**Background**

A regional education authority is buying construction kits for its lower secondary schools by tender. Each kit builds nine mechanisms from shared parts. This brief covers one of them, a colour music machine for the table. It reads a row of coloured fields with a sensor and plays a note for each. It should also show pupils how a motor's turning becomes a straight, even movement.

The maker is a small metal and plastics shop that also builds electronics. It has no stamping press, and its deburring barrel takes nothing longer than 250 mm.

**Goals**

- Play six notes from six colours, two notes a second, and turn round by itself at each end.
- Make each field at least 20 mm wide, so that the class can follow it.
- Move against a resistance of 2.5 N.
- Let the structural parts serve the other eight builds.
- Sell for at most 180 euros, at 2,000 a year.

**Constraints**

- In use, with all that moves and all leads, it stays within 500 x 180 x 130 mm. It weighs at most 1 kg.
- Kit holes take M4 screws on an 8 mm grid, with ISO 4032 nuts.
- The supply is a rechargeable 7.4 V pack. The machine draws at most 3 W while playing.
- The pack charges in place from a USB-C charger and meets IEC 62133-2. Pupils can't reach the cells without a tool.
- Power leads have 5.5 x 2.1 mm barrel plugs, sensors have four-position modular plugs, and school computers connect by USB type B.
- Blocked by a hand, the moving part pushes with no more than 10 N. It may stay blocked in a room at 35 °C without damage.

---

**Stroke and force**

The machine must know where to turn round, so I add a black field at each end of the six colours. From the first field's middle to the last is seven fields, at least 140 mm. On the kit's 8 mm grid, 22 holes give 176 mm, or eight fields of 22 mm and a playing stroke of 154 mm. Two notes a second need 44 mm/s.

The drive has to beat 2.5 N of resistance and its own friction, yet push less than 10 N when blocked. That narrow band sets the gear and the current limit.

**Turning into straight movement**

A crank for a 140 mm stroke sweeps a circle 140 mm across, too high for the 130 mm limit if it stands. Laid flat it would fit, but its speed changes along the stroke, so equal fields would give unequal notes. A belt runs evenly but needs an idler and a tensioner. A gear and rack run evenly, stand in plain view and need neither.

The strip moves and the sensor stands still. A travelling sensor would drag its lead through every stroke; here no lead moves.

**Gear size against the two force limits**

The gear has 40 teeth of module 1, so its pitch radius is 20 mm. The gearmotor is rated at 0.1 N m, and 0.1 / 0.02 = 5 N at the rack. I estimate that the carriage's drag takes up to a third, which leaves 3.3 N.

- With 20 teeth, the limited torque of 0.14 N m would push with 14 N.
- With 60 teeth, 0.1 / 0.03 = 3.3 N, or 2.2 N after drag. The sensor would also stand 10 mm higher.

The bought size 25 gearmotor has four stages of 29 to 12 teeth, about 34 to 1, and runs at 188 rpm without load. That is 394 mm/s at the rack, so play uses a small part of its speed. The driver holds the current to 0.7 A: 9 mN m/A x 34 x 0.9⁴ x 0.7 A = 0.14 N m, or 7 N.

The gear overhangs the gearbox's nose by 13.5 mm. A tooth load of 7 / cos 20° = 7.4 N bends the 4 mm shaft with 100 N mm, which gives less than 25 MPa.

**A carriage that doesn't jam**

The mesh lies 51.5 mm above the front rail's middle and 34 mm behind it, while the rollers stand only 24 mm apart along the rail. I estimate that the rollers together carry up to 15 times the drive force. On plain bores the friction would be 0.2 x 15 x 4 / 9.2 = 1.3 times the drive force, and the carriage would lock. Each roller therefore gets two MR74ZZ ball bearings.

The rollers are turned acetal, 9.2 mm across. Their bevels run on the 45° flanks of a groove in each side of the rail, which carries the carriage and keeps it from lifting. The front pair can be set by 0.25 mm each way. A bought linear guide would be stiffer, but no other build could use it.

**Two sections for the whole frame**

The price and the other builds both ask for few sections. A 24 x 8 mm 6063 extrusion gives the rails, the carriage beam and the tray beam. A 24 x 24 mm one gives the feet. All are sawn, drilled and anodised.

Along the rail go the 24 mm wheelbase, 164 mm of travel, the 90 mm controller tray and the 53 mm battery, together 331 mm. With gaps this becomes 368 mm, or 46 pairs of holes. The rails are too long for the barrel, so a chamfer mill and a brush break their edges.

Without a stamping press, and at this volume, the aluminium sheet pieces are laser-cut 5052: 2 mm for the carriage plate, link and two brackets, 3 mm for the uprights. The sensor bar has closed corners that a brake can't fold, so it is milled from 6061. The hub is turned from 6061.

**Rack, gear and strip**

Both toothed pieces are moulded, since cutting 96 teeth for each machine would cost too much. The gear is acetal and the rack nylon, an unlike pair that runs dry. Slots in the rack's bracket set the mesh. The printed card strip is stuck to the rack's back.

The rack reaches far past its four screws. At a stall at the end of travel, the teeth part with 7 x tan 20° = 2.5 N, 72 mm beyond the last screw. With moist nylon at 1,000 MPa and a section of about 500 mm⁴, it bends 2.5 x 72³ / (3 x 1,000 x 500) = 0.6 mm.

**Reading colour in a lit classroom**

The sensor board hangs 9.5 mm above the strip. A black ABS shroud 6 mm deep shades the chip and leaves 3.5 mm of air, through which some room light still reaches the strip.

**Controller, battery and leads**

The main board clips into an ABS tray on the tray beam. The motor driver and the sensor's jack are plug-in modules. The slide switch cuts the motor's supply.

Two 18650 cells in series give 7.4 V. Their shell, holder and lid are flame-retardant PC-ABS. A screw from below locks the lid. The protection board carries a fuse, a cut-off, a charger and a USB-C socket in the case's free side.

Four leads are fixed: power, motor, sensor and the wire from the cells' middle. The power lead hangs between the rails, drawn just clear of the carriage; it needs a clip to keep it there.

**Where the travel ends**

On the left, a lock nut under the carriage meets the foot 3 mm beyond the playing stroke. On the right, the carriage beam meets the tray's skirt after 6.7 mm more. Total travel is 163.7 mm, with the gear still on the rack at both stops.

**Assembly and service**

1. Screw the rear rail to the feet, then fit bracket, uprights, motor, hub, gear and sensor.
2. Build the carriage aside, roll it onto the front rail, and set and tighten the front rollers.
3. Slide that rail onto the feet from the front, so that the rack enters the mesh sideways.
4. Fit the tray beam, which sets the rails' spacing, and only then tighten the front rail.
5. Add tray, boards, battery and leads.

The hub's set screw and the gear's screws need removable thread lock. Modules pull out by hand, and the cells come out on a ribbon once the lid is off.

**Check against the brief**

- Fields of 20 mm: met, with 22 mm. Six notes: the strip has six colours, but telling them apart in room light is to be tested.
- Two notes a second: speed met, with 44 of 394 mm/s. Smooth running that slow is to be tested.
- Turning by itself: to be tested. The strip is the only position feedback, and after a missed black field the carriage runs to its stop and the program must back off.
- Resistance of 2.5 N: 3.3 N by estimate, to be tested.
- Push below 10 N: 7 N by calculation for a steady push. The first knock, with the rotor still turning, is to be tested.
- Staying blocked: to be tested. The motor takes 0.7² x 4 = 2 W. How hot its windings get must be worked out. In air at 45 °C the current limit alone would let the open driver board settle near 80 °C by my estimate, which is hot to touch. The board therefore needs a temperature switch that turns the motor off by itself at 60 °C, until the board has cooled; it isn't in the model yet. Playing against 2.5 N takes about 0.38 A, which warms the board by (0.38 / 0.7)² x 35 = 10 K, to 55 °C. That the switch lets it play with only 5 K to spare, and turns a blocked motor off while the board is still safe to touch, must be tested.
- Size: met. The rack sweeps from 52 mm outside the left foot, so the length is 436 mm. Depth is about 153 mm with the motor's leads, and height 116 mm.
- Mass of 1 kg: about 800 g by estimate, to be weighed.
- 7.4 V: met. 3 W while playing: to be tested.
- Kit grid, nuts and plugs: met, save for the rollers' own holes and lock nuts. Shared structure: the common grid and sections serve it, but it isn't shown until the other eight builds are laid out with these parts.
- USB-C charging in place and cells behind a tool: met. IEC 62133-2: to be tested.
- 180 euros: not costed; parts, tooling and labour must be priced before release. Two shared sections, laser-cut sheet, moulded teeth and a bought gearmotor serve it.

The weakest spot is the mesh at a stall at the end of travel. With the carriage's give, I estimate that the rack lifts 1.4 mm, 1.8 mm at worst, out of 2 mm of tooth engagement. That leaves 0.2 mm, and my bending sum leaves out the nylon's creep in a long stall, so this stays open. The rack needs a longer, deeper link behind it, or the driver a lower current limit. The lift must then be worked out again, and it must be tested first.

design.py (build123d, millimetres) builds the pieces and their assembly, and ends with product, the parts list, where each made piece names the folder of its shop programs. Its other words: bodies: what moves as one, the first standing still; joins: how the copies of a body hold; joints: a tree, each at 0 in the pose drawn; holds_by: the pair that keeps a setting, or hand, or load; stops: copies that meet at the end of a range; couples: gears, screws, belts and cables; cables: drawn only; order: each copy with the way it comes from, and how far; show: about six seconds of the product at work; yearly: how many are made in a year; spec: the ratings, loads, sizes and flows of such a product; drives: what moves each axis; tools: tool points with their payload; unit: two parts of one bought reducer or screw; tolerances: datums, sizes and fits that matter, by piece. Part 1 of 3:

FILE: design.py
"""Colour music machine: a gearmotor runs a rack with a colour strip under a sensor, and a buzzer plays the notes."""

import functools
from math import acos, cos, degrees, pi, radians, sin, tan

from build123d import *


# ---------------------------------------------------------------- the kit's system
GRID = 8
HOLE = 4.1
M4, M4_PITCH, M4_CORE = 4, 0.7, 3.3
M3, M3_PITCH, M3_CORE = 3, 0.5, 2.5
TAPPING_D, TAPPING_PITCH = 2.2, 0.8
HEAD_AF, HEAD_H, SOCKET_AF = 7, 2.8, 2.5
NUT_H, LOCK_NUT_H = 3.2, 5
SPACER_D = 7
SHEET, BEND_R = 2, 2
RING_D, RING_NECK = 7.8, 3.6

BEAM_W, BEAM_H = 24, 8
GROOVE, LIP, LIP_R = 0.8, 0.8, 0.3  # the roller groove in each side, and the lips beside it
SLOT_MOUTH, SLOT_LIP = 4.6, 1.6  # the slot takes an ISO 4032 M4 nut
SLOT_W, SLOT_NUT, SLOT_DEPTH = 7.3, 3.4, 6.7
FOOT_CORE = 8
PORT_WALL_D, PORT_MOUTH = 5.9, 80  # the screw port's lips are blunt

# ---------------------------------------------------------------- frame
RAIL_L, RAIL_Y = 368, 32
FOOT_L, FOOT_PITCH = 88, 16
FOOT_X = (RAIL_L - GRID) / 2
RAIL_Z = BEAM_W + BEAM_H / 2
DECK = BEAM_W + BEAM_H
INNER_ROW, OUTER_ROW = RAIL_Y - GRID, RAIL_Y + GRID

# ---------------------------------------------------------------- carriage
CARRIAGE_X = -108
ROLLER_X, ROLLER_Y = 12, 16
ROLLER_D, ROLLER_H = 9.2, BEAM_H - 2 * LIP
ROLLER_EDGE = (ROLLER_D + BEAM_W) / 2 - ROLLER_Y  # the roller's bevels lie on both flanks of the groove
BEARING_D, BEARING_W, INNER_RING_D, SHIELD_D = 7, 2.5, 4.8, 6.2  # MR74ZZ ball bearings, two in each roller
SEAT_D, SEAT_LEAD = BEARING_D - 0.04, 0.15  # pressed in
SHIM_T, ROLLER_RIB = 1, 0.95  # the rib is thinner than the shim, so that the screw clamps the inner rings and not the balls
ROLLER_SET = 0.25  # the front rollers can be set this far each way
SHIM_D = 5.5  # a shim on each side of a bearing bears on its inner ring only
ROLLER_SPACER_D, ROLLER_SPACER = 6, 5
SHIM_PITCH = SHIM_T + BEARING_W
STACK_HALF = SHIM_PITCH + SHIM_T / 2
PLATE_W, PLATE_L, PLATE_R = 32, 40, 2
PLATE_Z, LOCK_NUT_Z = RAIL_Z + STACK_HALF + ROLLER_SPACER, RAIL_Z - STACK_HALF - ROLLER_SPACER
CARRIAGE_BEAM_L, CARRIAGE_BEAM_Y = 32, -36
CARRIAGE_BEAM_Z = PLATE_Z + SHEET + 3
RISER_Z = CARRIAGE_BEAM_Z + BEAM_H
BRACKET_Y, BRACKET_Z = -12, RISER_Z + 3 + 2 + 2
BRACKET_L, BRACKET_H, BRACKET_R = 32, 32, 2
BRACKET_ROW, BRACKET_SLOT, BRACKET_EYE = 18.5, 1.5, 8
LINK_RINGS, RACK_SPACER = 4, 8

# ---------------------------------------------------------------- rack and gear
MODULE, PRESSURE_ANGLE, BACKLASH = 1, 20, 0.2
TOOTH_PITCH = pi * MODULE
GEAR_TEETH, GEAR_WEB = 40, 2
GEAR_W = 6  # 1 clear of the rack's spacers and of its nuts
GEAR_R = MODULE * GEAR_TEETH / 2
GEAR_RIM_D, GEAR_BORE, GEAR_BOSS_D, GEAR_NAVE_D, GEAR_RIB = 33.4, 8, 6.6, 16, 2
GEAR_RIBS = 8
GEAR_CORE_D, GEAR_CORE_R = 2.6, 6.6
GEAR_X, GEAR_Z = -76, 59.5
RACK_TEETH, RACK_W, RACK_HOLES = 56, 8, 22
RACK_L = RACK_TEETH * TOOTH_PITCH
RACK_BACK, RACK_LINE = 6, 4.5  # from the row of holes up to the back, and down to the pitch line
RACK_CORE_D, RACK_CORE_Z, RACK_CORE_DEPTH = 2.4, 3.2, 6
RACK_X, RACK_Y, RACK_Z = CARRIAGE_X - GRID / 2, BRACKET_Y + SHEET + RACK_SPACER, GEAR_Z + GEAR_R + RACK_LINE
GEAR_Y = RACK_Y + (RACK_W + GEAR_W) / 2
GEAR_TURN = degrees((GEAR_X - RACK_X) % TOOTH_PITCH / GEAR_R) + 2 * 360 / GEAR_TEETH
STRIP_L, STRIP_W, STRIP_T, PATCH = 176, 10, 0.5, 22
STROKE = [GEAR_X - RACK_X + side * (STRIP_L - PATCH) / 2 for side in (-1, 1)]
MM_PER_DEGREE = radians(GEAR_R)

# ---------------------------------------------------------------- drive
HUB_D, HUB_T, HUB_BOSS_D, HUB_L = 30, 5, 10, 9.7
HUB_SPIGOT_D, HUB_SPIGOT_H, HUB_SCREW_Z, HUB_CHAMFER = 7.9, 2, -6.9, 0.3
MOUNT_Y, MOUNT_L, MOUNT_AXIS = 16, 28, GEAR_Z - DECK
MOUNT_EAR, MOUNT_EAR_R = 16, 4
MOTOR_Y = MOUNT_Y + SHEET
MOTOR_HOLES, MOTOR_BOSS_D, MOTOR_BOSS_H = 17, 7, 2.5  # the face of a size 25 gearmotor
SHAFT_D, SHAFT_L, SHAFT_FLAT = 4, 14, 1.5
GEARBOX_D, GEARBOX_L, CAN_D, CAN_L, CAP_L = 24.4, 21, 24.4, 28.5, 2.3
STAGE_MODULE, STAGE_WHEEL, STAGE_PINION, STAGE_STEP, STAGE_Z = 0.3, 29, 12, 2.8, -18.2
STAGE_RATIO = STAGE_WHEEL / STAGE_PINION
STAGE_CENTRES = STAGE_MODULE * (STAGE_WHEEL + STAGE_PINION) / 2
STAGE_PINS = [(STAGE_CENTRES * cos(radians(a)), STAGE_CENTRES * sin(radians(a))) for a in (30, -30)]
MAGNET_ARC, TAG_Y, TAG_L = 130, 9, 4
MOTOR_RPM = 188

# ---------------------------------------------------------------- sensor
UPRIGHT_RINGS = 5
UPRIGHT_T = 3
BAR_Z = GEAR_Z + (UPRIGHT_RINGS - 1) * GRID
BAR_T, BAR_L, BAR_TOP = 2, 50, 6.5
BAR_BOTTOM, BAR_SHELF, BAR_HOLE_Y = -4.5, 11, -7
BAR_CHEEK_T = 1.6
BAR_CHEEK = 7.5  # the rack's nuts pass in front of the cheeks
BAR_R = 2.2  # between wall and cheeks
SENSOR_W, SENSOR_L, SENSOR_HOLE_Y = 16, 46, -7.5
SENSOR_Y, SENSOR_Z = MOTOR_Y + BAR_HOLE_Y - SENSOR_HOLE_Y, BAR_Z + BAR_TOP + 2
SHROUD_W, SHROUD_L, SHROUD_H, SHROUD_Y = 5.2, 9.6, 6, -16.5
SHROUD_WINDOW_W, SHROUD_WINDOW_L, SHROUD_PITCH = 3, 2.7, 3.7  # a window for the lamp and one for the chip
SHROUD_BAFFLE = 2.8  # the wall between them ends here, so that the lamp lights all that the chip sees
SHROUD_PEG_D, SHROUD_PEG_Y = 1.2, 4

# ---------------------------------------------------------------- controller
TRAY_X, TRAY_Y, TRAY_Z = 68, -12, DECK + BEAM_H / 2
TRAY_BEAM_L, TRAY_BEAM_HOLES, TRAY_BEAM_THREAD = 96, 10, 7.5
TRAY_WALL, DRAFT, SHUT_OFF = 2, 0.6, 3.5
SKIRT_Z, SHOULDER_Z, RIM_Z, RIM_TOP = 7.5, 18.6, 19.7, 24.3
SKIRT_HALF, SHOULDER_HALF, CORNER = 45, 39.6, (3, 6)
ARCH_HALF, ARCH_TOP_HALF, ARCH_Z = 31, 26, 15
TAB_HALF, TAB_TIP_HALF, TAB_Z = 19, 11.5, -4
FLOOR_Z = 19.2
RIM_T, LEDGE, BOARD_PLAY = 1.3, 1.2, 0.2
CLIP_X, CLIP_W, CLIP_T, CLIP_SLIT, CLIP_BARB, CLIP_WINDOW = 24, 6, 1, 1.2, 0.35, 1.4
CLIP_ROOT, CLIP_SEAT = 18.7, RIM_TOP + 0.05
TRAY_POSTS = [(-8.5, -22), (-8.5, 22), (17.5, -12), (17.5, 12)]
PCB, LEG, LEG_L, LEG_HOLE, PIN_PITCH = 1.6, 0.64, 3, 1, 2.54
MAIN_W, MAIN_L, MAIN_R = 67, 94, 2
CLIP_Y = MAIN_L / 2 + 0.02  # the clips stand against the board's edges and centre it
MAIN_Z = TRAY_Z + RIM_TOP - PCB
SOCKET_H, LOW_SOCKET_H, HEADER_H = 8.5, 4.5, 2.5
CONTACT_GRIP, TERMINAL_PIN = 0.04, 0.8
PEG_D, PEG_FLATS, PEG_HOLE = 3, 2.4, 3.2  # the pegs of a 4P4C jack
PORT_X, PORT_PITCH, PORT_ROWS = -17.7, 15.6, 5 * PIN_PITCH
PORT_Y = [-9.6 + k * PORT_PITCH for k in range(4)]
MODULE_W, MODULE_L = 14, 15.4
CPU_X, CPU_Y, CPU_W, CPU_L, CPU_ROWS = 4.5, 4, 22, 33, 7 * PIN_PITCH
RJ_L, RJ_W, RJ_H, RJ_AXIS, RJ_PITCH = 13, 10, 14, 6.4, 12
CAP_T, CAP_R = 0.5, 0.8
JACK_L, JACK_W, JACK_AXIS, BARREL_D, BARREL_L, JACK_PIN_D = 14.4, 9, 6.4, 5.5, 10, 2.1  # 5.5 x 2.1 barrel
PLUG_D, PLUG_GAP, PLUG_TAIL, BOARD_PLUG_L, BATTERY_PLUG_L = 8.4, 0.6, 11, 14.5, 20
PLUG_SEAM, PLUG_RIBS = 4, (6.5, 8, 9.5)
TERMINAL_POLES, TERMINAL_PITCH, TERMINAL_L, TERMINAL_H = 20, 3.96, 9.2, 7.6  # pluggable terminal header with open ends, at 3.96
TERMINAL_Y, TERMINAL_AXIS, TERMINAL_ROOF, TERMINAL_DEPTH, TERMINAL_BED_R, TERMINAL_LIP = 6, 3.6, 6.3, 7, 2.6, (2, 0.5)
MOTOR_POLES, MOTOR_PLUG_L = (4, 5), 7
SWITCH_THROW = 3

# ---------------------------------------------------------------- ends of travel
# A little beyond the stroke's ends, a rear lock nut meets the left foot, and the carriage beam the tray's skirt.
SKIRT_IN_GROOVE = TRAY_Z + SKIRT_Z - CARRIAGE_BEAM_Z - LIP
TRAVEL = [BEAM_W / 2 - FOOT_X + ROLLER_X + HEAD_AF / 2 / cos(radians(30)) - CARRIAGE_X, TRAY_X - SKIRT_HALF - BEAM_W / 2 + SKIRT_IN_GROOVE - CARRIAGE_X]

# ---------------------------------------------------------------- battery
BATTERY_X, BATTERY_Y = 156, 6
CASE_W, CASE_L, CASE_H, CASE_WALL, CASE_SLOPE, CASE_R = 53, 104, 27.5, 1.8, 30, 2.2
CASE_EDGES = (1, 0.5)  # front and back
SHELL_WALL, SHELL_FRONT, BORE_DRAFT, BORE_FILLET, BORE_PLAY = 1.2, 2, 0.5, 1, 0.15  # the shell's wall is thinnest at its open back
HOLDER_FLOOR, HOLDER_FRONT, HOLDER_FILLET = 3.6, -48.8, 1
HOLDER_SCREWS, HOLDER_SCREW_L, HOLDER_SCREW_HOLE, HOLDER_SCREW_HEAD, HOLDER_SCREW_SINK = [(-12, -46), (12, -46)], 6.5, 2.4, 4.4, 4.6  # from below
SEAM_Z, SEAM_GAP, LID_Y, LID_NOTCH = 20.5, 0.2, -34, (8, 5, 4)
TONGUE_INSET, TONGUE_DROP, TONGUE_Y = 3.2, 2, -31
LOCK_AT, LOCK_SCREW_D, LOCK_SCREW_L, LOCK_INSERT_D, LOCK_INSERT_L = (3.8, 45.6), 2.5, 20, 3.5, 4  # the lid's screw, from below
LOCK_HEAD_Z = SEAM_Z + LOCK_INSERT_L - LOCK_SCREW_L
PILLAR_D, PILLAR_HOLE, PILLAR_FOOT_D, PILLAR_SINK_D, LOCK_BOSS_D = 5, 2.8, 7.8, 5.4, 6.6
GRIP_Y, GRIP_PITCH = -15, 2.6
WINDOW_D, WINDOW_Z = 4, 12.5
INSERT_D, INSERT_L, INSERT_THREAD, INSERT_BOSS_D = 5.6, 5, 4.5, 9  # blind: a screw that is too long stops on brass, short of cells and board
INSERT_Y, INSERT_Z = [side * INNER_ROW - BATTERY_Y for side in (-1, 1)], 2
CELL_D, CELL_L, CELL_X, CELL_Z, CELL_Y = 18.4, 65, 10, 14, -22.2  # 18650 cells
BUTTON_D, BUTTON_H = 6.6, 1.2  # the cell's plus end
CRADLE_Y, CRADLE_H, RIB_T, CELL_PLAY, BUTTON_PLAY = (-10, 32), 10, 1.2, 0.4, 0.1
MARK_L, MARK_W, MARK_H, MARK_Y = 5, 1, 0.3, 26.5  # polarity signs on the floor
RIBBON_W, RIBBON_T, RIBBON_Y, RIBBON_END, RIBBON_LOOP_R, RIBBON_TOP = 10, 0.2, 4, 6, 0.5, 25
BOSS_D, BOSS_H, PILOT_D = 4.8, 7.5, 1.8
GUARD_W, GUARD_L, GUARD_Y = 39, 23, -38
GUARD_SCREWS = [(-3, -8), (15, 6.2)]
OUTLET_X, OUTLET_Y, OUTLET_Z = -20.2, -37.5, BOSS_H + PCB + JACK_AXIS
CHARGE_X, CHARGE_Y, CHARGE_L, CHARGE_W, CHARGE_H = 20.7, -40, 6.8, 8.94, 3.2  # USB-C charging socket in the right side
CHARGE_LEGS, CHARGE_SLOT = [(x, y) for x in (-6.4, -2.6) for y in (-4.32, 4.32)], (1.2, 0.6)
CHARGE_WINDOW = (13, 7, 2)  # takes a USB-C plug's body of 12.35 x 6.5
LEAF_T, LEAF_R, LEAF_W, LEAF_TAIL_W = 0.3, 0.8, 5, 1.2
LEAF = [10.5, 150, 7.5, 60, 1.5]  # leg, bend, leaf, bend, tip
LEAF_REACH = LEAF_T + LEAF_R + (LEAF_R + LEAF_T) + LEAF[2] * sin(radians(LEAF[1]))
LEAF_TAILS = [k * (LEAF_W - LEAF_TAIL_W) / 2 for k in (-1, 0, 1)]
LEAF_PRELOAD = 6  # degrees that the free leaf stands further out: 3 N on each end of a cell
BRIDGE_H, BRIDGE_FOOT, BRIDGE_FOOT_X, BRIDGE_HOLE_Z, BRIDGE_HOLE = 4, 6, -1.5, 3.2, 2.4
CELL_MIDDLE = CELL_Y + CELL_L / 2
CONTACT_Y, BRIDGE_Y = CELL_Y - LEAF_REACH, CELL_Y + CELL_L + LEAF_REACH

SLOPE = tan(radians(DRAFT))
SIDES = (-1, 1)
ON_FLOOR = (Align.CENTER, Align.CENTER, Align.MIN)
HANGING = (Align.CENTER, Align.CENTER, Align.MAX)


def row(count, pitch):
    return [(k - (count - 1) / 2) * pitch for k in range(count)]


def legs(places, width=LEG, hole=LEG_HOLE):
    return [(x, y, width, hole) for x, y in places]


# Solder legs of each connector, in its own frame: place, width and hole.
LEGS = {
    "RJ11 jack": legs([(-9.35 - k % 2 * PIN_PITCH, y) for k, y in enumerate(row(4, PIN_PITCH / 2))], 0.45, 0.9),  # 4P4C, staggered at 1.27
    "Power jack": legs([(13.7, 0), (7.7, 0), (10.7, -4.7)], 1, 1.6),  # the PJ-102AH pattern
    "USB socket": [*legs([(-15, 1.25), (-15, -1.25), (-13, -1.25), (-13, 1.25)], 0.6, 0.92), *legs([(-10.29, y) for y in row(2, 12.04)], 1.5, 2.3)],  # USB 2.0 type B
    "Charge socket": [],
    "Switch": legs([(-3, y) for y in row(3, 4)]),
    "Motor terminal": legs([(8, y) for y in row(TERMINAL_POLES, TERMINAL_PITCH)], TERMINAL_PIN, 1.2),
    **{name: legs([(x, 0) for x in row(count, PIN_PITCH)]) for name, count in {
        "Pin port": 4, "Port socket": 5, "Expansion socket": 9, "Processor socket": 12, "Wireless socket": 4,
        "Servo header": 3, "Driver header": 5, "Adapter header": 5, "Processor header": 12}.items()},
}
PEGS = {"RJ11 jack": legs([(-3, y) for y in row(2, 7.5)], PEG_D, PEG_HOLE)}

# Connectors of each board: reference, piece, x, y, angle. Headers hang under their module.
CONNECTORS = {
    "Main board": [
        ("J1", "Power jack", -34, -40, 0),
        ("SW1", "Switch", 33, -38.5, 0),
        ("J2", "USB socket", 34, 28.5, 0),
        *[(f"J{3 + k}", "RJ11 jack", 33, -20 + k * RJ_PITCH, 0) for k in range(4)],
        ("J7", "Motor terminal", -34, TERMINAL_Y, 0),
        *[(f"J{12 + 2 * k + n}", "Port socket", PORT_X, y + dy, 0) for k, y in enumerate(PORT_Y) for n, dy in enumerate(row(2, PORT_ROWS))],
        ("J20", "Port socket", 17.5, -27, 90),
        *[(f"J{21 + k}", "Pin port", x, -43.6, 0) for k, x in enumerate((11.7, -2.5))],
        *[(f"J{23 + k}", "Processor socket", CPU_X + dx, CPU_Y, 90) for k, dx in enumerate(row(2, CPU_ROWS))],
        *[(f"J{25 + k}", "Expansion socket", CPU_X, CPU_Y + dy, 0) for k, dy in enumerate(row(2, CPU_L + 4))],
        ("J27", "Wireless socket", 6, 43.6, 0),
        ("J28", "Servo header", 2, 38, 0),
    ],
    "Processor board": [(f"J{1 + k}", "Processor header", dx, 0, 90) for k, dx in enumerate(row(2, CPU_ROWS))],
    "Driver board": [(f"J{1 + k}", "Driver header", 0, dy, 0) for k, dy in enumerate(row(2, PORT_ROWS))],
    "Adapter board": [*[(f"J{1 + k}", "Adapter header", 0, dy, 0) for k, dy in enumerate(row(2, PORT_ROWS))], ("J3", "RJ11 jack", -RJ_L / 2, 0, 180)],
    "Sensor board": [("J1", "RJ11 jack", 0, SENSOR_L / 2, 90)],
    "Protection board": [("J1", "Power jack", OUTLET_X, OUTLET_Y - GUARD_Y, 0), ("J4", "Charge socket", CHARGE_X, CHARGE_Y - GUARD_Y, 0)],
}
UNDERSIDE = ("Processor header", "Driver header", "Adapter header")
CONTACT_TAILS = [[(x + dx, CONTACT_Y + LEAF_T / 2 - GUARD_Y) for dx in LEAF_TAILS] for x in (-CELL_X, CELL_X)]
TAIL_HOLE = 1.4


def leg_holes(pattern, x, y, angle):
    """Place and diameter of the holes for legs or pegs, on the board."""
    c, s = cos(radians(angle)), sin(radians(angle))
    return [(x + u * c - v * s, y + u * s + v * c, hole) for u, v, _, hole in pattern]


def pin_places(name):
    return [(x, y) for x, y, *_ in LEGS[name]]


# ================================================================ beams
def nut_slot(top):
    """The slot for M4 nuts, open at the height top."""
    mouth, wide = SLOT_MOUTH / 2, SLOT_W / 2
    half = [(mouth + 0.5, top), (mouth, top - 0.7), (mouth, top - SLOT_LIP), (wide, top - SLOT_LIP),
            (wide, top - SLOT_LIP - SLOT_NUT), (mouth, top - SLOT_LIP - SLOT_NUT), (mouth, top - SLOT_DEPTH)]
    with BuildSketch() as slot:
        Polygon(*half[::-1], *[(-u, v) for u, v in half], align=None)
    return slot.sketch


def roller_groove(height):
    side, mouth = BEAM_W / 2, BEAM_H / 2 - LIP
    with BuildSketch() as groove:
        Polygon((side, height - mouth), (side, height + mouth), (side - GROOVE, height + mouth - GROOVE), (side - GROOVE, height - mouth + GROOVE), align=None)
    return groove.sketch


@functools.cache
def beam_section():
    with BuildSketch() as section:
        RectangleRounded(BEAM_W, BEAM_H, LIP_R)
        add(nut_slot(BEAM_H / 2), mode=Mode.SUBTRACT)
        add(roller_groove(0), mode=Mode.SUBTRACT)
        Polygon((3.4, -2.8), (6.6, -2.8), (6.6, 2.8), (4.8, 2.8), (4.8, -2), (3.4, -2), align=None, mode=Mode.SUBTRACT)
        with Locations((GRID, 0)):  # the screw port opens into the chamber between two lips
            Circle(PORT_WALL_D / 2)
            Circle(M4_CORE / 2, mode=Mode.SUBTRACT)
        reach = PORT_WALL_D / 2
        Polygon((GRID, 0), *[(GRID - reach, side * reach * tan(radians(PORT_MOUTH / 2))) for side in (1, -1)], align=None, mode=Mode.SUBTRACT)
        split(bisect_by=Plane.YZ)
        mirror(about=Plane.YZ)
    return section.sketch


@functools.cache
def foot_section():
    with BuildSketch() as section:
        Rectangle(BEAM_W, BEAM_W)
        RectangleRounded(FOOT_CORE, FOOT_CORE, 0.6, mode=Mode.SUBTRACT)
        with PolarLocations(0, 4):
            add(nut_slot(BEAM_W / 2), mode=Mode.SUBTRACT)
            Polygon((4.9, 4.9), (9.2, 4.9), (9.2, 5.8), (7.9, 6.5), (6.5, 7.9), (5.8, 9.2), (4.9, 9.2), align=None, mode=Mode.SUBTRACT)
        with GridLocations(2 * GRID, 2 * GRID, 2, 2):
            Circle(M4_CORE / 2, mode=Mode.SUBTRACT)
        with PolarLocations(0, 2):
            for height in (-GRID, GRID):
                add(roller_groove(height), mode=Mode.SUBTRACT)
    return section.sketch


def flat_beam(length, holes):
    with BuildPart() as beam:
        extrude(Plane.YZ * beam_section(), length / 2, both=True)
        with GridLocations(GRID, 2 * GRID, holes, 2):
            Cylinder(HOLE / 2, BEAM_H, mode=Mode.SUBTRACT)
    return beam.part


def make_rail():
    return flat_beam(RAIL_L, RAIL_L // GRID)


def make_carriage_beam():
    return flat_beam(CARRIAGE_BEAM_L, CARRIAGE_BEAM_L // GRID)


def make_tray_beam():
    with BuildPart() as beam:
        add(flat_beam(TRAY_BEAM_L, TRAY_BEAM_HOLES))
        with GridLocations(TRAY_BEAM_L - TRAY_BEAM_THREAD, 2 * GRID, 2, 2):  # the screw ports are tapped M4
            Cylinder(M4 / 2, TRAY_BEAM_THREAD, rotation=(0, 90, 0), mode=Mode.SUBTRACT)
    return beam.part


FOOT_HOLES = (FOOT_L - GRID) // FOOT_PITCH + 1


def make_foot():
    with BuildPart() as foot:
        extrude(Plane.YZ * foot_section(), FOOT_L / 2, both=True)
        with GridLocations(FOOT_PITCH, 2 * GRID, FOOT_HOLES, 2):
            Cylinder(HOLE / 2, BEAM_W, mode=Mode.SUBTRACT)
        with GridLocations(FOOT_PITCH, 0, FOOT_HOLES, 1):
            Cylinder(HOLE / 2, BEAM_W, rotation=(90, 0, 0), mode=Mode.SUBTRACT)
    return foot.part


# ================================================================ sheet pieces
def bent_section(steps, t, r):
    """A strip seen from its edge: it starts along +x on y = 0, and steps are length, angle, length and so on."""
    at, heading = Vector(0, 0), 0
    with BuildSketch() as section:
        for k, step in enumerate(steps):
            along, up = Vector(1, 0).rotate(Axis.Z, heading), Vector(0, 1).rotate(Axis.Z, heading)
            if k % 2 == 0:
                Polygon(at, at + along * step, at + along * step + up * t, at + up * t, align=None)
                at += along * step
            else:
                centre = at + up * (r + t)
                with BuildLine():
                    outer, inner = CenterArc(centre, r + t, heading - 90, step), CenterArc(centre, r, heading - 90, step)
                    Line(outer @ 0, inner @ 0)
                    Line(outer @ 1, inner @ 1)
                make_face()
                at, heading = outer @ 1, heading + step
    return section.sketch


@functools.cache
def ring_outline(rings):
    with BuildSketch() as outline:
        with GridLocations(GRID, 0, rings, 1):
            Circle(RING_D / 2)
        Rectangle((rings - 1) * GRID, RING_NECK)
        fillet([v for v in outline.vertices() if abs(abs(v.Y) - RING_NECK / 2) < 1e-6], 0.6)
        with GridLocations(GRID, 0, rings, 1):
            Circle(HOLE / 2, mode=Mode.SUBTRACT)
    return outline.sketch


def make_rack_link():
    with BuildPart() as link:
        extrude(ring_outline(LINK_RINGS), SHEET)
    return link.part


def upright_outline():
    with BuildSketch() as outline:
        add(ring_outline(UPRIGHT_RINGS))
        with Locations(((UPRIGHT_RINGS - 1) * GRID / 2, 0)), GridLocations(0, HEAD_AF + 1, 1, 2):  # the lowest ring clears the gearbox with a flat
            Rectangle(GRID, 1, mode=Mode.SUBTRACT)
    return outline.sketch


def make_upright():
    with BuildPart() as upright:
        extrude(upright_outline(), UPRIGHT_T)
    return upright.part


def plate_outline():
    with BuildSketch() as outline:
        RectangleRounded(PLATE_W, PLATE_L, PLATE_R)
        with Locations((0, ROLLER_Y)), GridLocations(2 * ROLLER_X, 0, 2, 1):
            Circle(HOLE / 2, mode=Mode.SUBTRACT)
        # the front rollers are pushed home in the groove before their nuts are tightened
        with Locations((0, -ROLLER_Y)), GridLocations(2 * ROLLER_X, 0, 2, 1):
            SlotCenterToCenter(2 * ROLLER_SET, HOLE, rotation=90, mode=Mode.SUBTRACT)
        with GridLocations(2 * GRID, 2 * GRID, 2, 2):
            Circle(HOLE / 2, mode=Mode.SUBTRACT)
    return outline.sketch


def make_carriage_plate():
    with BuildPart() as plate:
        extrude(plate_outline(), SHEET)
    return plate.part


BEND_ZONE = BEND_R + SHEET


def flange_outline(length):
    """A bracket's flange, 24 wide: y runs from the outer face of the other flange."""
    with BuildSketch() as flange:
        with Locations((0, BEND_ZONE)):
            Rectangle(BEAM_W, length - BEND_ZONE, align=(Align.CENTER, Align.MIN))
        fillet(flange.vertices().group_by(Axis.Y)[-1], BRACKET_R)
    return flange.sketch


def rack_bracket_foot():
    with BuildSketch() as foot:
        add(flange_outline(BRACKET_L))
        with Locations((0, BRACKET_Y + RAIL_Y)), GridLocations(GRID, GRID, 3, 3):
            Circle(HOLE / 2, mode=Mode.SUBTRACT)
    return foot.sketch


def rack_bracket_face():
    with BuildSketch() as face:
        add(flange_outline(BRACKET_H))
        with Locations((0, BRACKET_ROW + 1 - GRID / 2)), GridLocations(2 * GRID, GRID, 2, 2):
            SlotCenterToCenter(BRACKET_SLOT, HOLE, rotation=90, mode=Mode.SUBTRACT)
        with Locations((0, RACK_Z - BRACKET_Z)), GridLocations(GRID, 0, 3, 1):  # the rack's screws; their slots set the mesh
            SlotCenterToCenter(BRACKET_SLOT, HOLE, rotation=90, mode=Mode.SUBTRACT)
        with Locations((0, BRACKET_ROW)):
            Circle(BRACKET_EYE / 2, mode=Mode.SUBTRACT)
        with Locations((0, BRACKET_ROW - GRID)):
            Circle(HOLE / 2 + 0.2, mode=Mode.SUBTRACT)
    return face.sketch


def angle_bracket(foot, face):
    """The foot lies on z = 0 and runs along +y; the face stands on y = 0."""
    with BuildPart() as bracket:
        extrude(foot, SHEET, dir=(0, 0, 1))
        extrude(Plane.XZ * face, SHEET, dir=(0, 1, 0))
        with BuildSketch(Plane.YZ):
            with Locations((BEND_ZONE, BEND_ZONE)):
                Circle(BEND_ZONE)
                Circle(BEND_R, mode=Mode.SUBTRACT)
            Rectangle(BEND_ZONE, BEND_ZONE, align=Align.MIN, mode=Mode.INTERSECT)
        extrude(amount=BEAM_W / 2, both=True)
    return bracket.part


def make_rack_bracket():
    return angle_bracket(rack_bracket_foot(), rack_bracket_face())


MOUNT_HOLES = [(x, y - MOUNT_Y) for y in (INNER_ROW, OUTER_ROW) for x in (-GRID, GRID)]


def motor_bracket_foot(holes):
    with BuildSketch() as foot:
        add(flange_outline(MOUNT_L))
        with Locations(*holes):
            Circle(HOLE / 2, mode=Mode.SUBTRACT)
    return foot.sketch


def motor_bracket_face():
    with BuildSketch() as face:
        with Locations((0, BEND_ZONE)):
            Rectangle(BEAM_W, MOUNT_AXIS - BEND_ZONE, align=(Align.CENTER, Align.MIN))
        with Locations((0, MOUNT_AXIS)):
            Circle(BEAM_W / 2)
            SlotCenterToCenter(2 * MOUNT_EAR, 2 * MOUNT_EAR_R)  # ears for the uprights
        fillet([v for v in face.vertices() if abs(abs(v.Y - MOUNT_AXIS) - MOUNT_EAR_R) < 1e-6 and abs(v.X) < MOUNT_EAR - 1], 2)
        with Locations((0, MOUNT_AXIS)):
            Circle(MOTOR_BOSS_D / 2 + 0.1, mode=Mode.SUBTRACT)
            with GridLocations(0, MOTOR_HOLES, 1, 2):
                Circle(M3 / 2 + 0.1, mode=Mode.SUBTRACT)
            with GridLocations(2 * MOUNT_EAR, 0, 2, 1):
                Circle(HOLE / 2, mode=Mode.SUBTRACT)
    return face.sketch


def make_motor_bracket():
    return angle_bracket(motor_bracket_foot(MOUNT_HOLES), motor_bracket_face())


BAR_HOLES = row(3, MOUNT_EAR)


def make_sensor_bar():
    """The wall lies on z = 0; the shelf and the two cheeks stand on it."""
    under_shelf = BAR_TOP - BAR_T
    with BuildPart() as bar:
        with BuildSketch(Plane.YZ):
            Polygon((BAR_BOTTOM, 0), (BAR_TOP, 0), (BAR_TOP, BAR_SHELF), (under_shelf, BAR_SHELF), (under_shelf, BAR_CHEEK), (BAR_BOTTOM, BAR_CHEEK), align=None)
        extrude(amount=BAR_L / 2, both=True)
        with BuildSketch(Plane.XZ.offset(-under_shelf)), Locations((0, BAR_T)):
            RectangleRounded(BAR_L - 2 * BAR_CHEEK_T, BAR_SHELF, BAR_R, align=(Align.CENTER, Align.MIN))
        extrude(amount=under_shelf - BAR_BOTTOM, mode=Mode.SUBTRACT)
        with GridLocations(2 * MOUNT_EAR, 0, 2, 1):
            Cylinder(HOLE / 2, BAR_T, align=ON_FLOOR, mode=Mode.SUBTRACT)
        with Locations(*[(x, BAR_TOP - BAR_T / 2, -BAR_HOLE_Y) for x in BAR_HOLES]):
            Cylinder(HOLE / 2, BAR_T, rotation=(90, 0, 0), mode=Mode.SUBTRACT)
    return bar.part


def make_colour_strip():
    """Self-adhesive card, printed with eight patches: six for notes, and a black one at each end."""
    with BuildPart() as strip:
        Box(STRIP_L, STRIP_W, STRIP_T, align=ON_FLOOR)
    return strip.part


def jack_cap_outline():
    with BuildSketch() as outline:
        RectangleRounded(RJ_L - 0.4, RJ_W - 0.4, CAP_R)
    return outline.sketch


def make_jack_cap():
    with BuildPart() as cap:
        extrude(jack_cap_outline(), CAP_T)
    return cap.part


# ================================================================ rollers, rack, gear and hub
def make_roller():
    """A tyre with a bearing seat at each end, and a rib between them for the outer rings."""
    with BuildPart() as roller:
        Cylinder(ROLLER_D / 2, ROLLER_H)
        chamfer(roller.edges().filter_by(GeomType.CIRCLE), ROLLER_EDGE)
        Hole(SHIELD_D / 2)
        with Locations(*[(0, 0, z) for z in row(2, (ROLLER_H + ROLLER_RIB) / 2)]):
            Cylinder(SEAT_D / 2, (ROLLER_H - ROLLER_RIB) / 2, mode=Mode.SUBTRACT)
        ends = roller.faces().sort_by(Axis.Z)
        chamfer([face.inner_wires()[0].edge() for face in (ends[0], ends[-1])], SEAT_LEAD)
    return roller.part


def make_rack():
    """The row of holes lies on y = 0, the teeth point to -y, and the show face is on z = 0."""
    flank = tan(radians(PRESSURE_ANGLE))
    half = TOOTH_PITCH / 4 - BACKLASH / 4
    tip, root = -RACK_LINE - MODULE, -RACK_LINE + 1.25 * MODULE
    teeth = [(x + side * (half + (y + RACK_LINE) * flank), y) for x in row(RACK_TEETH, TOOTH_PITCH) for side, y in ((-1, root), (-1, tip), (1, tip), (1, root))]
    with BuildPart() as rack:
        with BuildSketch():
            Polygon((-RACK_L / 2, root), *teeth, (RACK_L / 2, root), (RACK_L / 2, RACK_BACK), (-RACK_L / 2, RACK_BACK), align=None)
            with GridLocations(GRID, 0, RACK_HOLES, 1):
                Circle(HOLE / 2, mode=Mode.SUBTRACT)
        extrude(amount=-RACK_W)
        with Locations((0, RACK_CORE_Z, -RACK_W)), GridLocations(GRID, 0, RACK_HOLES - 1, 1):  # cored from behind
            Cylinder(RACK_CORE_D / 2, RACK_CORE_DEPTH, align=ON_FLOOR, mode=Mode.SUBTRACT)
    return rack.part


def gear_outline():
    base = GEAR_R * cos(radians(PRESSURE_ANGLE))
    root, tip = GEAR_R - 1.25 * MODULE, GEAR_R + MODULE

    def involute(r):
        angle = acos(min(base / r, 1))
        return tan(angle) - angle

    def flank(r, side, tooth):
        angle = (TOOTH_PITCH - BACKLASH) / 4 / GEAR_R + involute(GEAR_R) - involute(r)
        return Vector(r, 0).rotate(Axis.Z, side * degrees(angle) + 360 * tooth / GEAR_TEETH)

    with BuildSketch() as outline:
        with BuildLine():
            for k in range(GEAR_TEETH):
                ThreePointArc(*[flank(r, -1, k) for r in (root, GEAR_R, tip)])
                Line(flank(tip, -1, k), flank(tip, 1, k))
                ThreePointArc(*[flank(r, 1, k) for r in (tip, GEAR_R, root)])
                Line(flank(root, 1, k), flank(root, -1, k + 1))
        make_face()
    return outline.sketch


def make_gear():
    depth = (GEAR_W - GEAR_WEB) / 2
    with BuildSketch() as pockets:
        Circle(GEAR_RIM_D / 2)
        Circle(GEAR_NAVE_D / 2 + 0.6, mode=Mode.SUBTRACT)
        with PolarLocations(0, GEAR_RIBS // 2, angular_range=180):
            Rectangle(GEAR_RIM_D, GEAR_RIB, mode=Mode.SUBTRACT)
        with GridLocations(GRID, GRID, 3, 3):
            Circle(GEAR_BOSS_D / 2, mode=Mode.SUBTRACT)
        with PolarLocations(GEAR_CORE_R, 4, 45):
            Circle(GEAR_CORE_D / 2)
    with BuildPart() as gear:
        extrude(gear_outline(), GEAR_W, dir=(0, 0, 1))
        for z in (0, GEAR_W - depth):
            extrude(Pos(0, 0, z) * pockets.sketch, depth, dir=(0, 0, 1), mode=Mode.SUBTRACT)
        with GridLocations(GRID, GRID, 3, 3):
            Hole(HOLE / 2)
        Hole(GEAR_BORE / 2)
    return gear.part


def hub_profile():
    """Radius and z of the turned outline, from the spigot's end to the boss's."""
    c = HUB_CHAMFER
    return [(HUB_SPIGOT_D / 2 - c, HUB_SPIGOT_H), (HUB_SPIGOT_D / 2, HUB_SPIGOT_H - c), (HUB_SPIGOT_D / 2, 0), (HUB_D / 2 - c, 0), (HUB_D / 2, -c),
            (HUB_D / 2, c - HUB_T), (HUB_D / 2 - c, -HUB_T), (HUB_BOSS_D / 2, -HUB_T), (HUB_BOSS_D / 2, c - HUB_L), (HUB_BOSS_D / 2 - c, -HUB_L)]


HUB_SCREWS = [(GRID, GRID), (-GRID, -GRID)]


def make_hub():
    bore = SHAFT_D / 2
    with BuildPart() as hub:
        with BuildSketch(Plane.XZ):
            Polygon(*hub_profile(), (bore + HUB_CHAMFER, -HUB_L), (bore, HUB_CHAMFER - HUB_L), (bore, HUB_SPIGOT_H), align=None)
        revolve()
        with Locations(*HUB_SCREWS):  # tapped M4
            Hole(M4 / 2)
        with BuildSketch(Plane.YZ), Locations((0, HUB_SCREW_Z)):  # tapped M3
            Circle(M3 / 2)
        extrude(amount=HUB_BOSS_D, mode=Mode.SUBTRACT)
    return hub.part


def make_sensor_shroud():
    with BuildPart() as shroud:
        with BuildSketch():
            Rectangle(SHROUD_W, SHROUD_L)
        extrude(amount=-SHROUD_H, taper=DRAFT)
        with BuildSketch(), GridLocations(0, SHROUD_PITCH, 1, 2):
            Rectangle(SHROUD_WINDOW_W, SHROUD_WINDOW_L)
        extrude(amount=-SHROUD_BAFFLE, taper=DRAFT, mode=Mode.SUBTRACT)
        with BuildSketch(Plane.XY.offset(-SHROUD_H)):  # one mouth for both
            Rectangle(SHROUD_WINDOW_W + 0.2, SHROUD_PITCH + SHROUD_WINDOW_L + 0.2)
        extrude(amount=SHROUD_H - SHROUD_BAFFLE, taper=DRAFT, mode=Mode.SUBTRACT)
        with GridLocations(0, 2 * SHROUD_PEG_Y, 1, 2):
            Cylinder(SHROUD_PEG_D / 2, PCB, align=ON_FLOOR)
    return shroud.part


# ================================================================ controller tray
def tray_end(z):
    """The outer face of the tray's end wall; its inner face meets the end of the tray beam."""
    return TRAY_BEAM_L / 2 + TRAY_WALL - z * SLOPE


def tray_plan(half_x, half_y, z):
    a, b = CORNER
    with BuildSketch(Plane.XY.offset(z)) as plan:
        Polygon(*[(sx * x, sy * y) for sx, sy in ((1, 1), (-1, 1), (-1, -1), (1, -1))
                  for x, y in ((half_x, half_y - b), (half_x - a, half_y))[::sx * sy]], align=None)
        fillet(plan.vertices(), 2.5)
    return plan.sketch


def tray_skirt(inset, top):
    """The flared body, inset from its outer face, up to the height top."""
    flare = (SKIRT_HALF - SHOULDER_HALF) / (SHOULDER_Z - SKIRT_Z)
    with BuildPart() as skirt:
        loft([tray_plan(SKIRT_HALF - (z - SKIRT_Z) * flare - 1.1 * inset, tray_end(z) - inset, z) for z in (SKIRT_Z, top)], ruled=True)
    return skirt.part


def tray_arch(reach):
    with BuildPart() as arch:
        with BuildSketch(Plane.YZ) as side:
            Polygon((-ARCH_HALF, SKIRT_Z), (ARCH_HALF, SKIRT_Z), (ARCH_TOP_HALF, ARCH_Z), (-ARCH_TOP_HALF, ARCH_Z), align=None)
            fillet(side.vertices().group_by(Axis.Y)[-1], 3)
        extrude(amount=reach, both=True)
    return arch.part


def clip_taper():
    """A clip seen from outside; its sides lean, so that the mould's halves shut cleanly beside it."""
    below = 2 * TRAY_WALL
    with BuildPart() as taper:
        with BuildSketch(Plane.XZ), Locations((0, CLIP_ROOT - below)):
            Trapezoid(CLIP_W + 2 * below * tan(radians(SHUT_OFF)), 3 * CLIP_W, 90 - SHUT_OFF, align=(Align.CENTER, Align.MIN))
        extrude(amount=MAIN_L, both=True)
    return taper.part


def clip_windows():
    """Under each barb the floor is open for the mould's blade."""
    depth = CLIP_SEAT - FLOOR_Z + TRAY_WALL + 1
    with BuildPart() as blade:
        with BuildSketch(Plane.YZ):
            Polygon((CLIP_Y - CLIP_WINDOW - depth * tan(radians(SHUT_OFF)), CLIP_SEAT - depth), (CLIP_Y + depth * SLOPE, CLIP_SEAT - depth),
                    (CLIP_Y, CLIP_SEAT), (CLIP_Y - CLIP_WINDOW, CLIP_SEAT), align=None)
        extrude(amount=CLIP_W, both=True)
        add(clip_taper(), mode=Mode.INTERSECT)
    with BuildPart() as windows:
        with PolarLocations(0, 2), GridLocations(2 * CLIP_X, 0, 2, 1):
            add(blade.part)
    return windows.part


def make_tray():
    inner_x, inner_y = MAIN_W / 2 + BOARD_PLAY, MAIN_L / 2 + BOARD_PLAY
    with BuildPart() as tray:
        add(tray_skirt(0, SHOULDER_Z))
        loft([tray_plan(SHOULDER_HALF, tray_end(SHOULDER_Z), SHOULDER_Z), tray_plan(inner_x + RIM_T + 2.5, inner_y + RIM_T + 0.4, RIM_Z)], ruled=True)
        with BuildPart(mode=Mode.SUBTRACT) as hollow:
            add(tray_skirt(TRAY_WALL, FLOOR_Z - TRAY_WALL))
            fillet(hollow.faces().sort_by(Axis.Z)[-1].edges(), TRAY_WALL / 2)
        add(tray_arch(SKIRT_HALF + 1), mode=Mode.SUBTRACT)
        # rim and ledge for the main board
        with BuildSketch(Plane.XY.offset(RIM_TOP)):
            RectangleRounded(2 * (inner_x + RIM_T), 2 * (inner_y + RIM_T), MAIN_R + RIM_T)
        extrude(amount=FLOOR_Z - 1 - RIM_TOP, taper=-DRAFT)
        with BuildSketch(Plane.XY.offset(RIM_TOP - PCB)):
            RectangleRounded(2 * inner_x, 2 * inner_y, MAIN_R)
        extrude(amount=PCB, taper=-DRAFT, mode=Mode.SUBTRACT)
        with BuildSketch(Plane.XY.offset(FLOOR_Z)):
            RectangleRounded(2 * (inner_x - LEDGE), 2 * (inner_y - LEDGE), MAIN_R)
        extrude(amount=RIM_TOP - FLOOR_Z, taper=-DRAFT, mode=Mode.SUBTRACT)
        with Locations(*[(x, y, FLOOR_Z) for x, y in TRAY_POSTS]):
            Cone(1.3, 1.2, RIM_TOP - PCB - FLOOR_Z, align=ON_FLOOR)
        # four clips, each free in a gap of the rim
        with BuildSketch(Plane.XY.offset(CLIP_ROOT)):
            with GridLocations(2 * CLIP_X, 2 * inner_y, 2, 2):
                Rectangle(CLIP_W + 2 * CLIP_SLIT, 2 * (RIM_T + 2))
        extrude(amount=RIM_TOP - CLIP_ROOT + 1, taper=-DRAFT, mode=Mode.SUBTRACT)
        nose, seat = MAIN_L / 2 - CLIP_BARB, CLIP_SEAT
        with BuildPart(mode=Mode.PRIVATE) as clip:
            with BuildSketch(Plane.YZ):
                Polygon((CLIP_Y, CLIP_ROOT), (CLIP_Y + CLIP_T + 0.2, CLIP_ROOT), (CLIP_Y + CLIP_T, seat + 1.3), (CLIP_Y + 0.3, seat + 1.3),
                        (nose, seat + 0.3), (nose, seat), (CLIP_Y, seat), align=None)
            extrude(amount=CLIP_W, both=True)
            add(clip_taper(), mode=Mode.INTERSECT)
        with PolarLocations(0, 2), GridLocations(2 * CLIP_X, 0, 2, 1):
            add(clip.part)
        add(clip_windows(), mode=Mode.SUBTRACT)
        # a tab at each end, screwed to the tray beam
        with BuildPart(mode=Mode.PRIVATE) as tab:
            with BuildSketch(Plane.XZ) as front:
                Polygon((-TAB_TIP_HALF, TAB_Z), (TAB_TIP_HALF, TAB_Z), (TAB_HALF, SKIRT_Z), (-TAB_HALF, SKIRT_Z), align=None)
                fillet(front.vertices().group_by(Axis.Y)[0], 3)
                with GridLocations(GRID, 0, 3, 1):
                    Circle(HOLE / 2, mode=Mode.SUBTRACT)
            extrude(amount=TRAY_BEAM_L, both=True)
            with BuildSketch(Plane.YZ):
                Polygon(*[(tray_end(z) - inset, z) for inset, z in ((TRAY_WALL, TAB_Z), (0, TAB_Z), (0, SKIRT_Z), (TRAY_WALL, SKIRT_Z))], align=None)
            extrude(amount=TAB_HALF + 1, both=True, mode=Mode.INTERSECT)
        with PolarLocations(0, 2):
            add(tab.part)
    return tray.part


# ================================================================ battery case
def case_half(z, inset=0):
    """Half the width of the six-sided case at the height z."""
    return CASE_W / 2 - inset / cos(radians(CASE_SLOPE)) - abs(z - CASE_H / 2) * tan(radians(CASE_SLOPE))


def case_section(y, inset, floor, radius):
    side = [(case_half(z, inset), z) for z in (floor, CASE_H / 2, CASE_H - inset)]
    with BuildSketch(Plane.XZ.offset(-y)) as section:
        Polygon(*side, *[(-x, z) for x, z in side[::-1]], align=None)
        fillet(section.vertices(), radius)
    return section.sketch


def case_prism(inset):
    with BuildPart() as prism:
        extrude(case_section(CASE_L, inset, inset, max(CASE_R - inset, 0.4)), 2 * CASE_L)
    return prism.part


def shell_bore(play=0, front=-CASE_L * 2 / 3):
    """The inside of the shell, drafted toward its open back; play comes off the sides and the roof."""
    back = CASE_L * 2 / 3
    wall = SHELL_WALL - (back - CASE_L / 2) * tan(radians(BORE_DRAFT))
    with BuildPart() as bore:
        extrude(case_section(back, wall + play, wall, CASE_R), back - front, taper=BORE_DRAFT)
    return bore.part


def shell_hollow():
    with BuildPart() as hollow:
        add(shell_bore(front=SHELL_FRONT - CASE_L / 2))
        fillet(hollow.faces().sort_by(Axis.Y)[0].edges(), BORE_FILLET)
    return hollow.part


def case_body(inset, draft):
    """The case between its end faces, which lean inward above the seam by that draft."""
    end = [(CASE_L / 2 - inset - (z - SEAM_Z) * tan(radians(draft)), z) for z in (-1, CASE_H + 1)]
    with BuildPart() as body:
        add(case_prism(inset))
        with BuildSketch(Plane.YZ):
            Polygon(*end, *[(-y, z) for y, z in end[::-1]], align=None)
        extrude(amount=CASE_W, both=True, mode=Mode.INTERSECT)
        if not inset:
            for face, radius in zip((0, -1), CASE_EDGES):
                fillet(body.faces().sort_by(Axis.Y)[face].edges(), radius)
    return body.part


def slab(z0, z1, y0=-CASE_L, y1=CASE_L):
    with BuildPart() as block:
        with Locations((0, y0, z0)):
            Box(2 * CASE_W, y1 - y0, z1 - z0, align=(Align.CENTER, Align.MIN, Align.MIN))
    return block.part


def lid_room(gap, taper):
    """All that lies above and behind the lid's seam."""
    wide, narrow, deep = LID_NOTCH
    front = LID_Y + gap
    with BuildPart() as room:
        with BuildSketch(Plane.XY.offset(SEAM_Z)):
            Polygon((-CASE_W, front), (-wide - gap, front), (-narrow - gap, front + deep), (narrow + gap, front + deep), (wide + gap, front), (CASE_W, front),
                    (CASE_W, CASE_L), (-CASE_W, CASE_L), align=None)
        extrude(amount=CASE_H - SEAM_Z + 1, taper=taper)
    return room.part


def plug_hole():
    with BuildPart() as hole:
        with Locations((OUTLET_X + 1, OUTLET_Y, OUTLET_Z)):
            Cone(PLUG_D / 2 + 0.2, PLUG_D / 2 + 0.2 + CASE_W * SLOPE, CASE_W, rotation=(0, -90, 0), align=ON_FLOOR)
    return hole.part


def charge_window():
    with BuildPart() as window:
        with BuildSketch(Plane.YZ.offset(CHARGE_X - 2)), Locations((CHARGE_Y, BOSS_H + PCB + CHARGE_H / 2)):
            RectangleRounded(*CHARGE_WINDOW)
        extrude(amount=CASE_W, taper=-DRAFT)
    return window.part


def shell_moulding():
    """One smooth shell, shut at the front and open at the back, with an opening for the lid."""
    with BuildPart() as shell:
        add(case_body(0, 0))
        add(shell_hollow(), mode=Mode.SUBTRACT)
        add(lid_room(0, -DRAFT), mode=Mode.SUBTRACT)
        add(plug_hole(), mode=Mode.SUBTRACT)
        add(charge_window(), mode=Mode.SUBTRACT)
        # holes in the floor for the fixing screws, the lid's screw and the holder's screws
        with Locations(*[(0, y) for y in INSERT_Y]):
            Cylinder(M4 / 2 + 0.25, HOLDER_FLOOR, align=ON_FLOOR, mode=Mode.SUBTRACT)
        with Locations(LOCK_AT):
            Cylinder(PILLAR_SINK_D / 2, HOLDER_FLOOR, align=ON_FLOOR, mode=Mode.SUBTRACT)
        with Locations(Plane.XY.rotated((180, 0, 0))), Locations(*[(x, -y) for x, y in HOLDER_SCREWS]):
            CounterSinkHole(HOLDER_SCREW_HOLE / 2, HOLDER_SCREW_SINK / 2, HOLDER_FLOOR, 90)
    return shell.part

def make_battery_shell():
    with BuildPart() as shell:
        add(shell_moulding())
        with Locations((0, -CASE_L / 2, WINDOW_Z)):  # for the charging lamp
            Cylinder(WINDOW_D / 2, 3 * SHELL_FRONT, rotation=(90, 0, 0), mode=Mode.SUBTRACT)
    return shell.part


BRIDGE_SCREW = (BRIDGE_FOOT_X, BRIDGE_Y - BRIDGE_HOLE_Z)
HOLDER_BOSSES = [*[(x, y + GUARD_Y) for x, y in GUARD_SCREWS], BRIDGE_SCREW, *HOLDER_SCREWS]


def holder_pins():
    """The holes that are formed from below: for the inserts and for the lid's screw."""
    with BuildPart() as pins:
        with BuildSketch(), Locations(*[(0, y) for y in INSERT_Y]):
            Circle(INSERT_D / 2 + (INSERT_Z + INSERT_L / 2) * SLOPE)
        extrude(amount=INSERT_Z + INSERT_L, taper=DRAFT)
        with Locations(*[(0, y) for y in INSERT_Y]):  # a ledge sets the insert's depth
            Cylinder(M4 / 2, BOSS_H, align=ON_FLOOR)
        with BuildSketch(Plane.XY.offset(SEAM_Z)), Locations(LOCK_AT):
            Circle(PILLAR_HOLE / 2)
        extrude(amount=-SEAM_Z, taper=-DRAFT)
        with BuildSketch(), Locations(LOCK_AT):
            Circle(PILLAR_SINK_D / 2)
        extrude(amount=LOCK_HEAD_Z, taper=DRAFT)
    return pins.part


def make_cell_holder():
    """Carries cells, contacts and board, slides into the shell from behind and shuts its back"""
    back, root = CASE_L / 2, Plane.XY.offset(HOLDER_FLOOR)
    with BuildPart() as holder:
        with BuildSketch(Plane.YZ) as side:
            Polygon((HOLDER_FRONT, 0), (back, 0), (back - SEAM_Z * SLOPE, SEAM_Z), (back - CASE_WALL, SEAM_Z),
                    (back - CASE_WALL - (SEAM_Z - HOLDER_FLOOR) * SLOPE, HOLDER_FLOOR), (HOLDER_FRONT, HOLDER_FLOOR), align=None)
            fillet(side.vertices().group_by(Axis.Y)[1].sort_by(Axis.X)[-1], HOLDER_FILLET)
        extrude(amount=CASE_W / 2, both=True)
        add(slab(SEAM_Z - TONGUE_DROP - 0.2, CASE_H) - case_prism(TONGUE_INSET + BORE_PLAY), mode=Mode.SUBTRACT)  # the lid's tongues pass here
        # cradles for the cells
        with BuildPart():
            with BuildSketch(Plane.YZ), Locations(*[(y, HOLDER_FLOOR) for y in CRADLE_Y]):
                Trapezoid(RIB_T + 0.1, CRADLE_H - HOLDER_FLOOR, 90 - DRAFT, align=(Align.CENTER, Align.MIN))
            extrude(amount=CASE_W / 2, both=True)
            with Locations((-CELL_X, 0, CELL_Z), (CELL_X, 0, CELL_Z)):
                Cylinder(CELL_D / 2, CASE_L, rotation=(90, 0, 0), mode=Mode.SUBTRACT)
        # stops beside the leaves, so that a knock doesn't flatten them; the left cell's plus points to the front, the right one's to the back.
        # A plus leaf lies behind a shoulder that only the button passes: a reversed cell neither seats nor touches it
        with BuildSketch(root), Locations((0, CELL_MIDDLE)), PolarLocations(0, 2):
            for end, passes, play in ((1, BUTTON_D, BUTTON_PLAY - BUTTON_H), (-1, LEAF_W, CELL_PLAY)):
                with Locations((CELL_X + passes / 2 + 0.2, end * (CELL_L / 2 + play + RIB_T / 2 + 0.1))):
                    Rectangle(CASE_W / 2, RIB_T + 0.2, align=(Align.MIN, Align.CENTER))
        extrude(amount=CELL_Z - 1 - HOLDER_FLOOR, taper=DRAFT)
        add(shell_bore(BORE_PLAY), mode=Mode.INTERSECT)
        with BuildSketch(root), Locations((0, CELL_MIDDLE)):  # plus and minus signs
            with GridLocations(2 * CELL_X, 2 * MARK_Y, 2, 2):
                Rectangle(MARK_L, MARK_W)
            with Locations(*[(side * CELL_X, side * MARK_Y) for side in SIDES]):
                Rectangle(MARK_W, MARK_L)
        extrude(amount=MARK_H)
        # ribs that back the bridge's leaves
        with BuildSketch(root), Locations((0, BRIDGE_Y - (BOSS_H + PCB - HOLDER_FLOOR) * SLOPE)), GridLocations(2 * CELL_X, 0, 2, 1):
            Rectangle(RIB_T + 0.3, back - 1 - BRIDGE_Y, align=(Align.CENTER, Align.MIN))
        extrude(amount=BOSS_H + LEAF[0] + 1 - HOLDER_FLOOR, taper=DRAFT)
        # bosses for the inserts, the board, the bridge and the holder's own screws
        with BuildPart(mode=Mode.PRIVATE) as boss:
            Cone(INSERT_BOSS_D / 2 + 0.1, INSERT_BOSS_D / 2, BOSS_H - HOLDER_FLOOR, align=ON_FLOOR)
            chamfer(boss.edges().sort_by(Axis.Z)[-1], 1.1)
        with Locations(*[(0, y, HOLDER_FLOOR) for y in INSERT_Y]):
            add(boss.part)
        with Locations(*[(x, y, HOLDER_FLOOR) for x, y in HOLDER_BOSSES]):
            Cone(BOSS_D / 2 + 0.1, BOSS_D / 2, BOSS_H - HOLDER_FLOOR, align=ON_FLOOR)
        # the pillar for the lid's screw, tied to the back wall
        with BuildSketch(root), Locations(LOCK_AT):
            Circle(PILLAR_FOOT_D / 2)
            Rectangle(PILLAR_FOOT_D, back - 1 - LOCK_AT[1], align=(Align.CENTER, Align.MIN))
        extrude(amount=LOCK_HEAD_Z + CASE_WALL - HOLDER_FLOOR, taper=DRAFT)
        with BuildSketch(Plane.XY.offset(SEAM_Z)), Locations(LOCK_AT):
            Circle(PILLAR_D / 2)
        extrude(amount=LOCK_HEAD_Z - SEAM_Z, taper=-DRAFT)
        add(holder_pins(), mode=Mode.SUBTRACT)
        with BuildSketch(Plane.XY.offset(BOSS_H)), Locations(*HOLDER_BOSSES):
            Circle(PILOT_D / 2)
        extrude(amount=-BOSS_H, taper=DRAFT, mode=Mode.SUBTRACT)
    return holder.part


def make_battery_lid():
    """With its screw out, a thumb on the grip slides it off to the back."""
    roof = CASE_H - CASE_WALL
    with BuildPart() as lid:
        add(case_body(0, DRAFT))
        add(lid_room(SEAM_GAP, DRAFT), mode=Mode.INTERSECT)
        add(case_body(CASE_WALL, DRAFT), mode=Mode.SUBTRACT)
        # tongues that slide under the shell's sides
        with BuildPart():
            low, knee, top = SEAM_Z - TONGUE_DROP, SEAM_Z + 1, SEAM_Z + 4
            with BuildSketch(Plane.XZ.offset(-TONGUE_Y)):
                Polygon((case_half(low, TONGUE_INSET), low), (case_half(low, 1), low), (case_half(top, 1), top),
                        (case_half(knee + 0.2, TONGUE_INSET), top), (case_half(knee, TONGUE_INSET), knee), align=None)
            extrude(amount=CASE_L / 2 - CASE_EDGES[1] - TONGUE_Y, dir=(0, 1, 0))
            mirror(about=Plane.YZ)
            add(slab(0, SEAM_Z) - shell_bore(BORE_PLAY), mode=Mode.SUBTRACT)
        # ribs over the cells
        with BuildSketch(Plane.XY.offset(roof)), Locations((0, CELL_MIDDLE)), GridLocations(2 * CELL_X, 0, 2, 1):
            Rectangle(RIB_T, CELL_L - 10)
        extrude(amount=CELL_Z + CELL_D / 2 + 0.1 - roof, taper=DRAFT)
        # boss for the screw's insert: the cells can't be reached without a tool
        with BuildSketch(Plane.XY.offset(SEAM_Z)), Locations(LOCK_AT):
            Circle(LOCK_BOSS_D / 2)
        extrude(amount=roof - SEAM_Z, taper=-DRAFT)
        with BuildSketch(Plane.XY.offset(SEAM_Z)), Locations(LOCK_AT):
            Circle(LOCK_INSERT_D / 2)
        extrude(amount=roof - SEAM_Z, taper=DRAFT, mode=Mode.SUBTRACT)
        # grip grooves and the arrow
        with BuildSketch(Plane.XY.offset(CASE_H)):
            with Locations((0, GRIP_Y)), GridLocations(0, GRIP_PITCH, 1, 3):
                SlotOverall(10, 1.3)
            with Locations((0, GRIP_Y - 3 * GRIP_PITCH)):
                RegularPolygon(2.8, 3, rotation=90)
        extrude(amount=-0.4, mode=Mode.SUBTRACT)
    return lid.part


def make_cell_contact():
    """The leg lies on z = 0 and runs along +y from the board's top; three tails go through the board."""
    with BuildPart() as contact:
        extrude(Plane.YZ * bent_section(LEAF, LEAF_T, LEAF_R), LEAF_W / 2, both=True)
        with Locations(*[(x, 0) for x in LEAF_TAILS]):
            Box(LEAF_TAIL_W, LEG_L, LEAF_T, align=(Align.CENTER, Align.MAX, Align.MIN))
    return contact.part


BRIDGE_NECK = PCB - LEAF_R - LEAF_T


def make_cell_bridge():
    with BuildPart() as bridge:
        for x in (-CELL_X, CELL_X):
            extrude(Plane.YZ.offset(x) * bent_section(LEAF, LEAF_T, LEAF_R), LEAF_W / 2, both=True)
        Box(2 * CELL_X, BRIDGE_H, LEAF_T, align=(Align.CENTER, Align.MIN, Align.MIN))
        foot = Plane(origin=(BRIDGE_FOOT_X, 0, 0), x_dir=(0, -1, 0), z_dir=(-1, 0, 0))
        extrude(foot * bent_section([BRIDGE_NECK, 90, BRIDGE_FOOT - LEAF_R - LEAF_T], LEAF_T, LEAF_R), LEAF_W / 2, both=True)
        with Locations((BRIDGE_FOOT_X, -PCB, BRIDGE_HOLE_Z)):
            Cylinder(BRIDGE_HOLE / 2, 4 * LEAF_T, rotation=(90, 0, 0), mode=Mode.SUBTRACT)
    return bridge.part


# ================================================================ circuit boards
# Width, length, corner radius and plain holes (x, y, d) of each board.
BOARDS = {
    "Main board": (MAIN_W, MAIN_L, MAIN_R, []),
    "Processor board": (CPU_W, CPU_L, 1, []),
    "Driver board": (MODULE_W, MODULE_L, 1, []),
    "Adapter board": (MODULE_W, MODULE_L, 1, []),
    "Sensor board": (SENSOR_W, SENSOR_L, 2, [(0, SENSOR_HOLE_Y, 4.3), *[(0, SHROUD_Y + y, SHROUD_PEG_D + 0.1) for y in row(2, 2 * SHROUD_PEG_Y)]]),
    "Protection board": (GUARD_W, GUARD_L, 1, [(x, y, 2.4) for x, y in GUARD_SCREWS]),
}
TAP_WIRE = (0, 2)  # where the wire from the cells' middle is soldered


def bare_board(name, more=(), slots=()):
    width, length, corner, plain = BOARDS[name]
    holes = [*plain, *more, *[hole for _, piece, *seat in CONNECTORS[name] for hole in leg_holes(LEGS[piece] + PEGS.get(piece, []), *seat)]]
    with BuildPart() as board:
        with BuildSketch():
            RectangleRounded(width, length, corner)
            for d in {d for *_, d in holes}:
                with Locations(*[(x, y) for x, y, size in holes if size == d]):
                    Circle(d / 2, mode=Mode.SUBTRACT)
            for place in slots:
                with Locations(place):
                    SlotOverall(*CHARGE_SLOT, mode=Mode.SUBTRACT)
        extrude(amount=PCB)
    return board.part


def make_main_board():
    return bare_board("Main board")


def make_processor_board():
    return bare_board("Processor board")


def make_driver_board():
    return bare_board("Driver board")
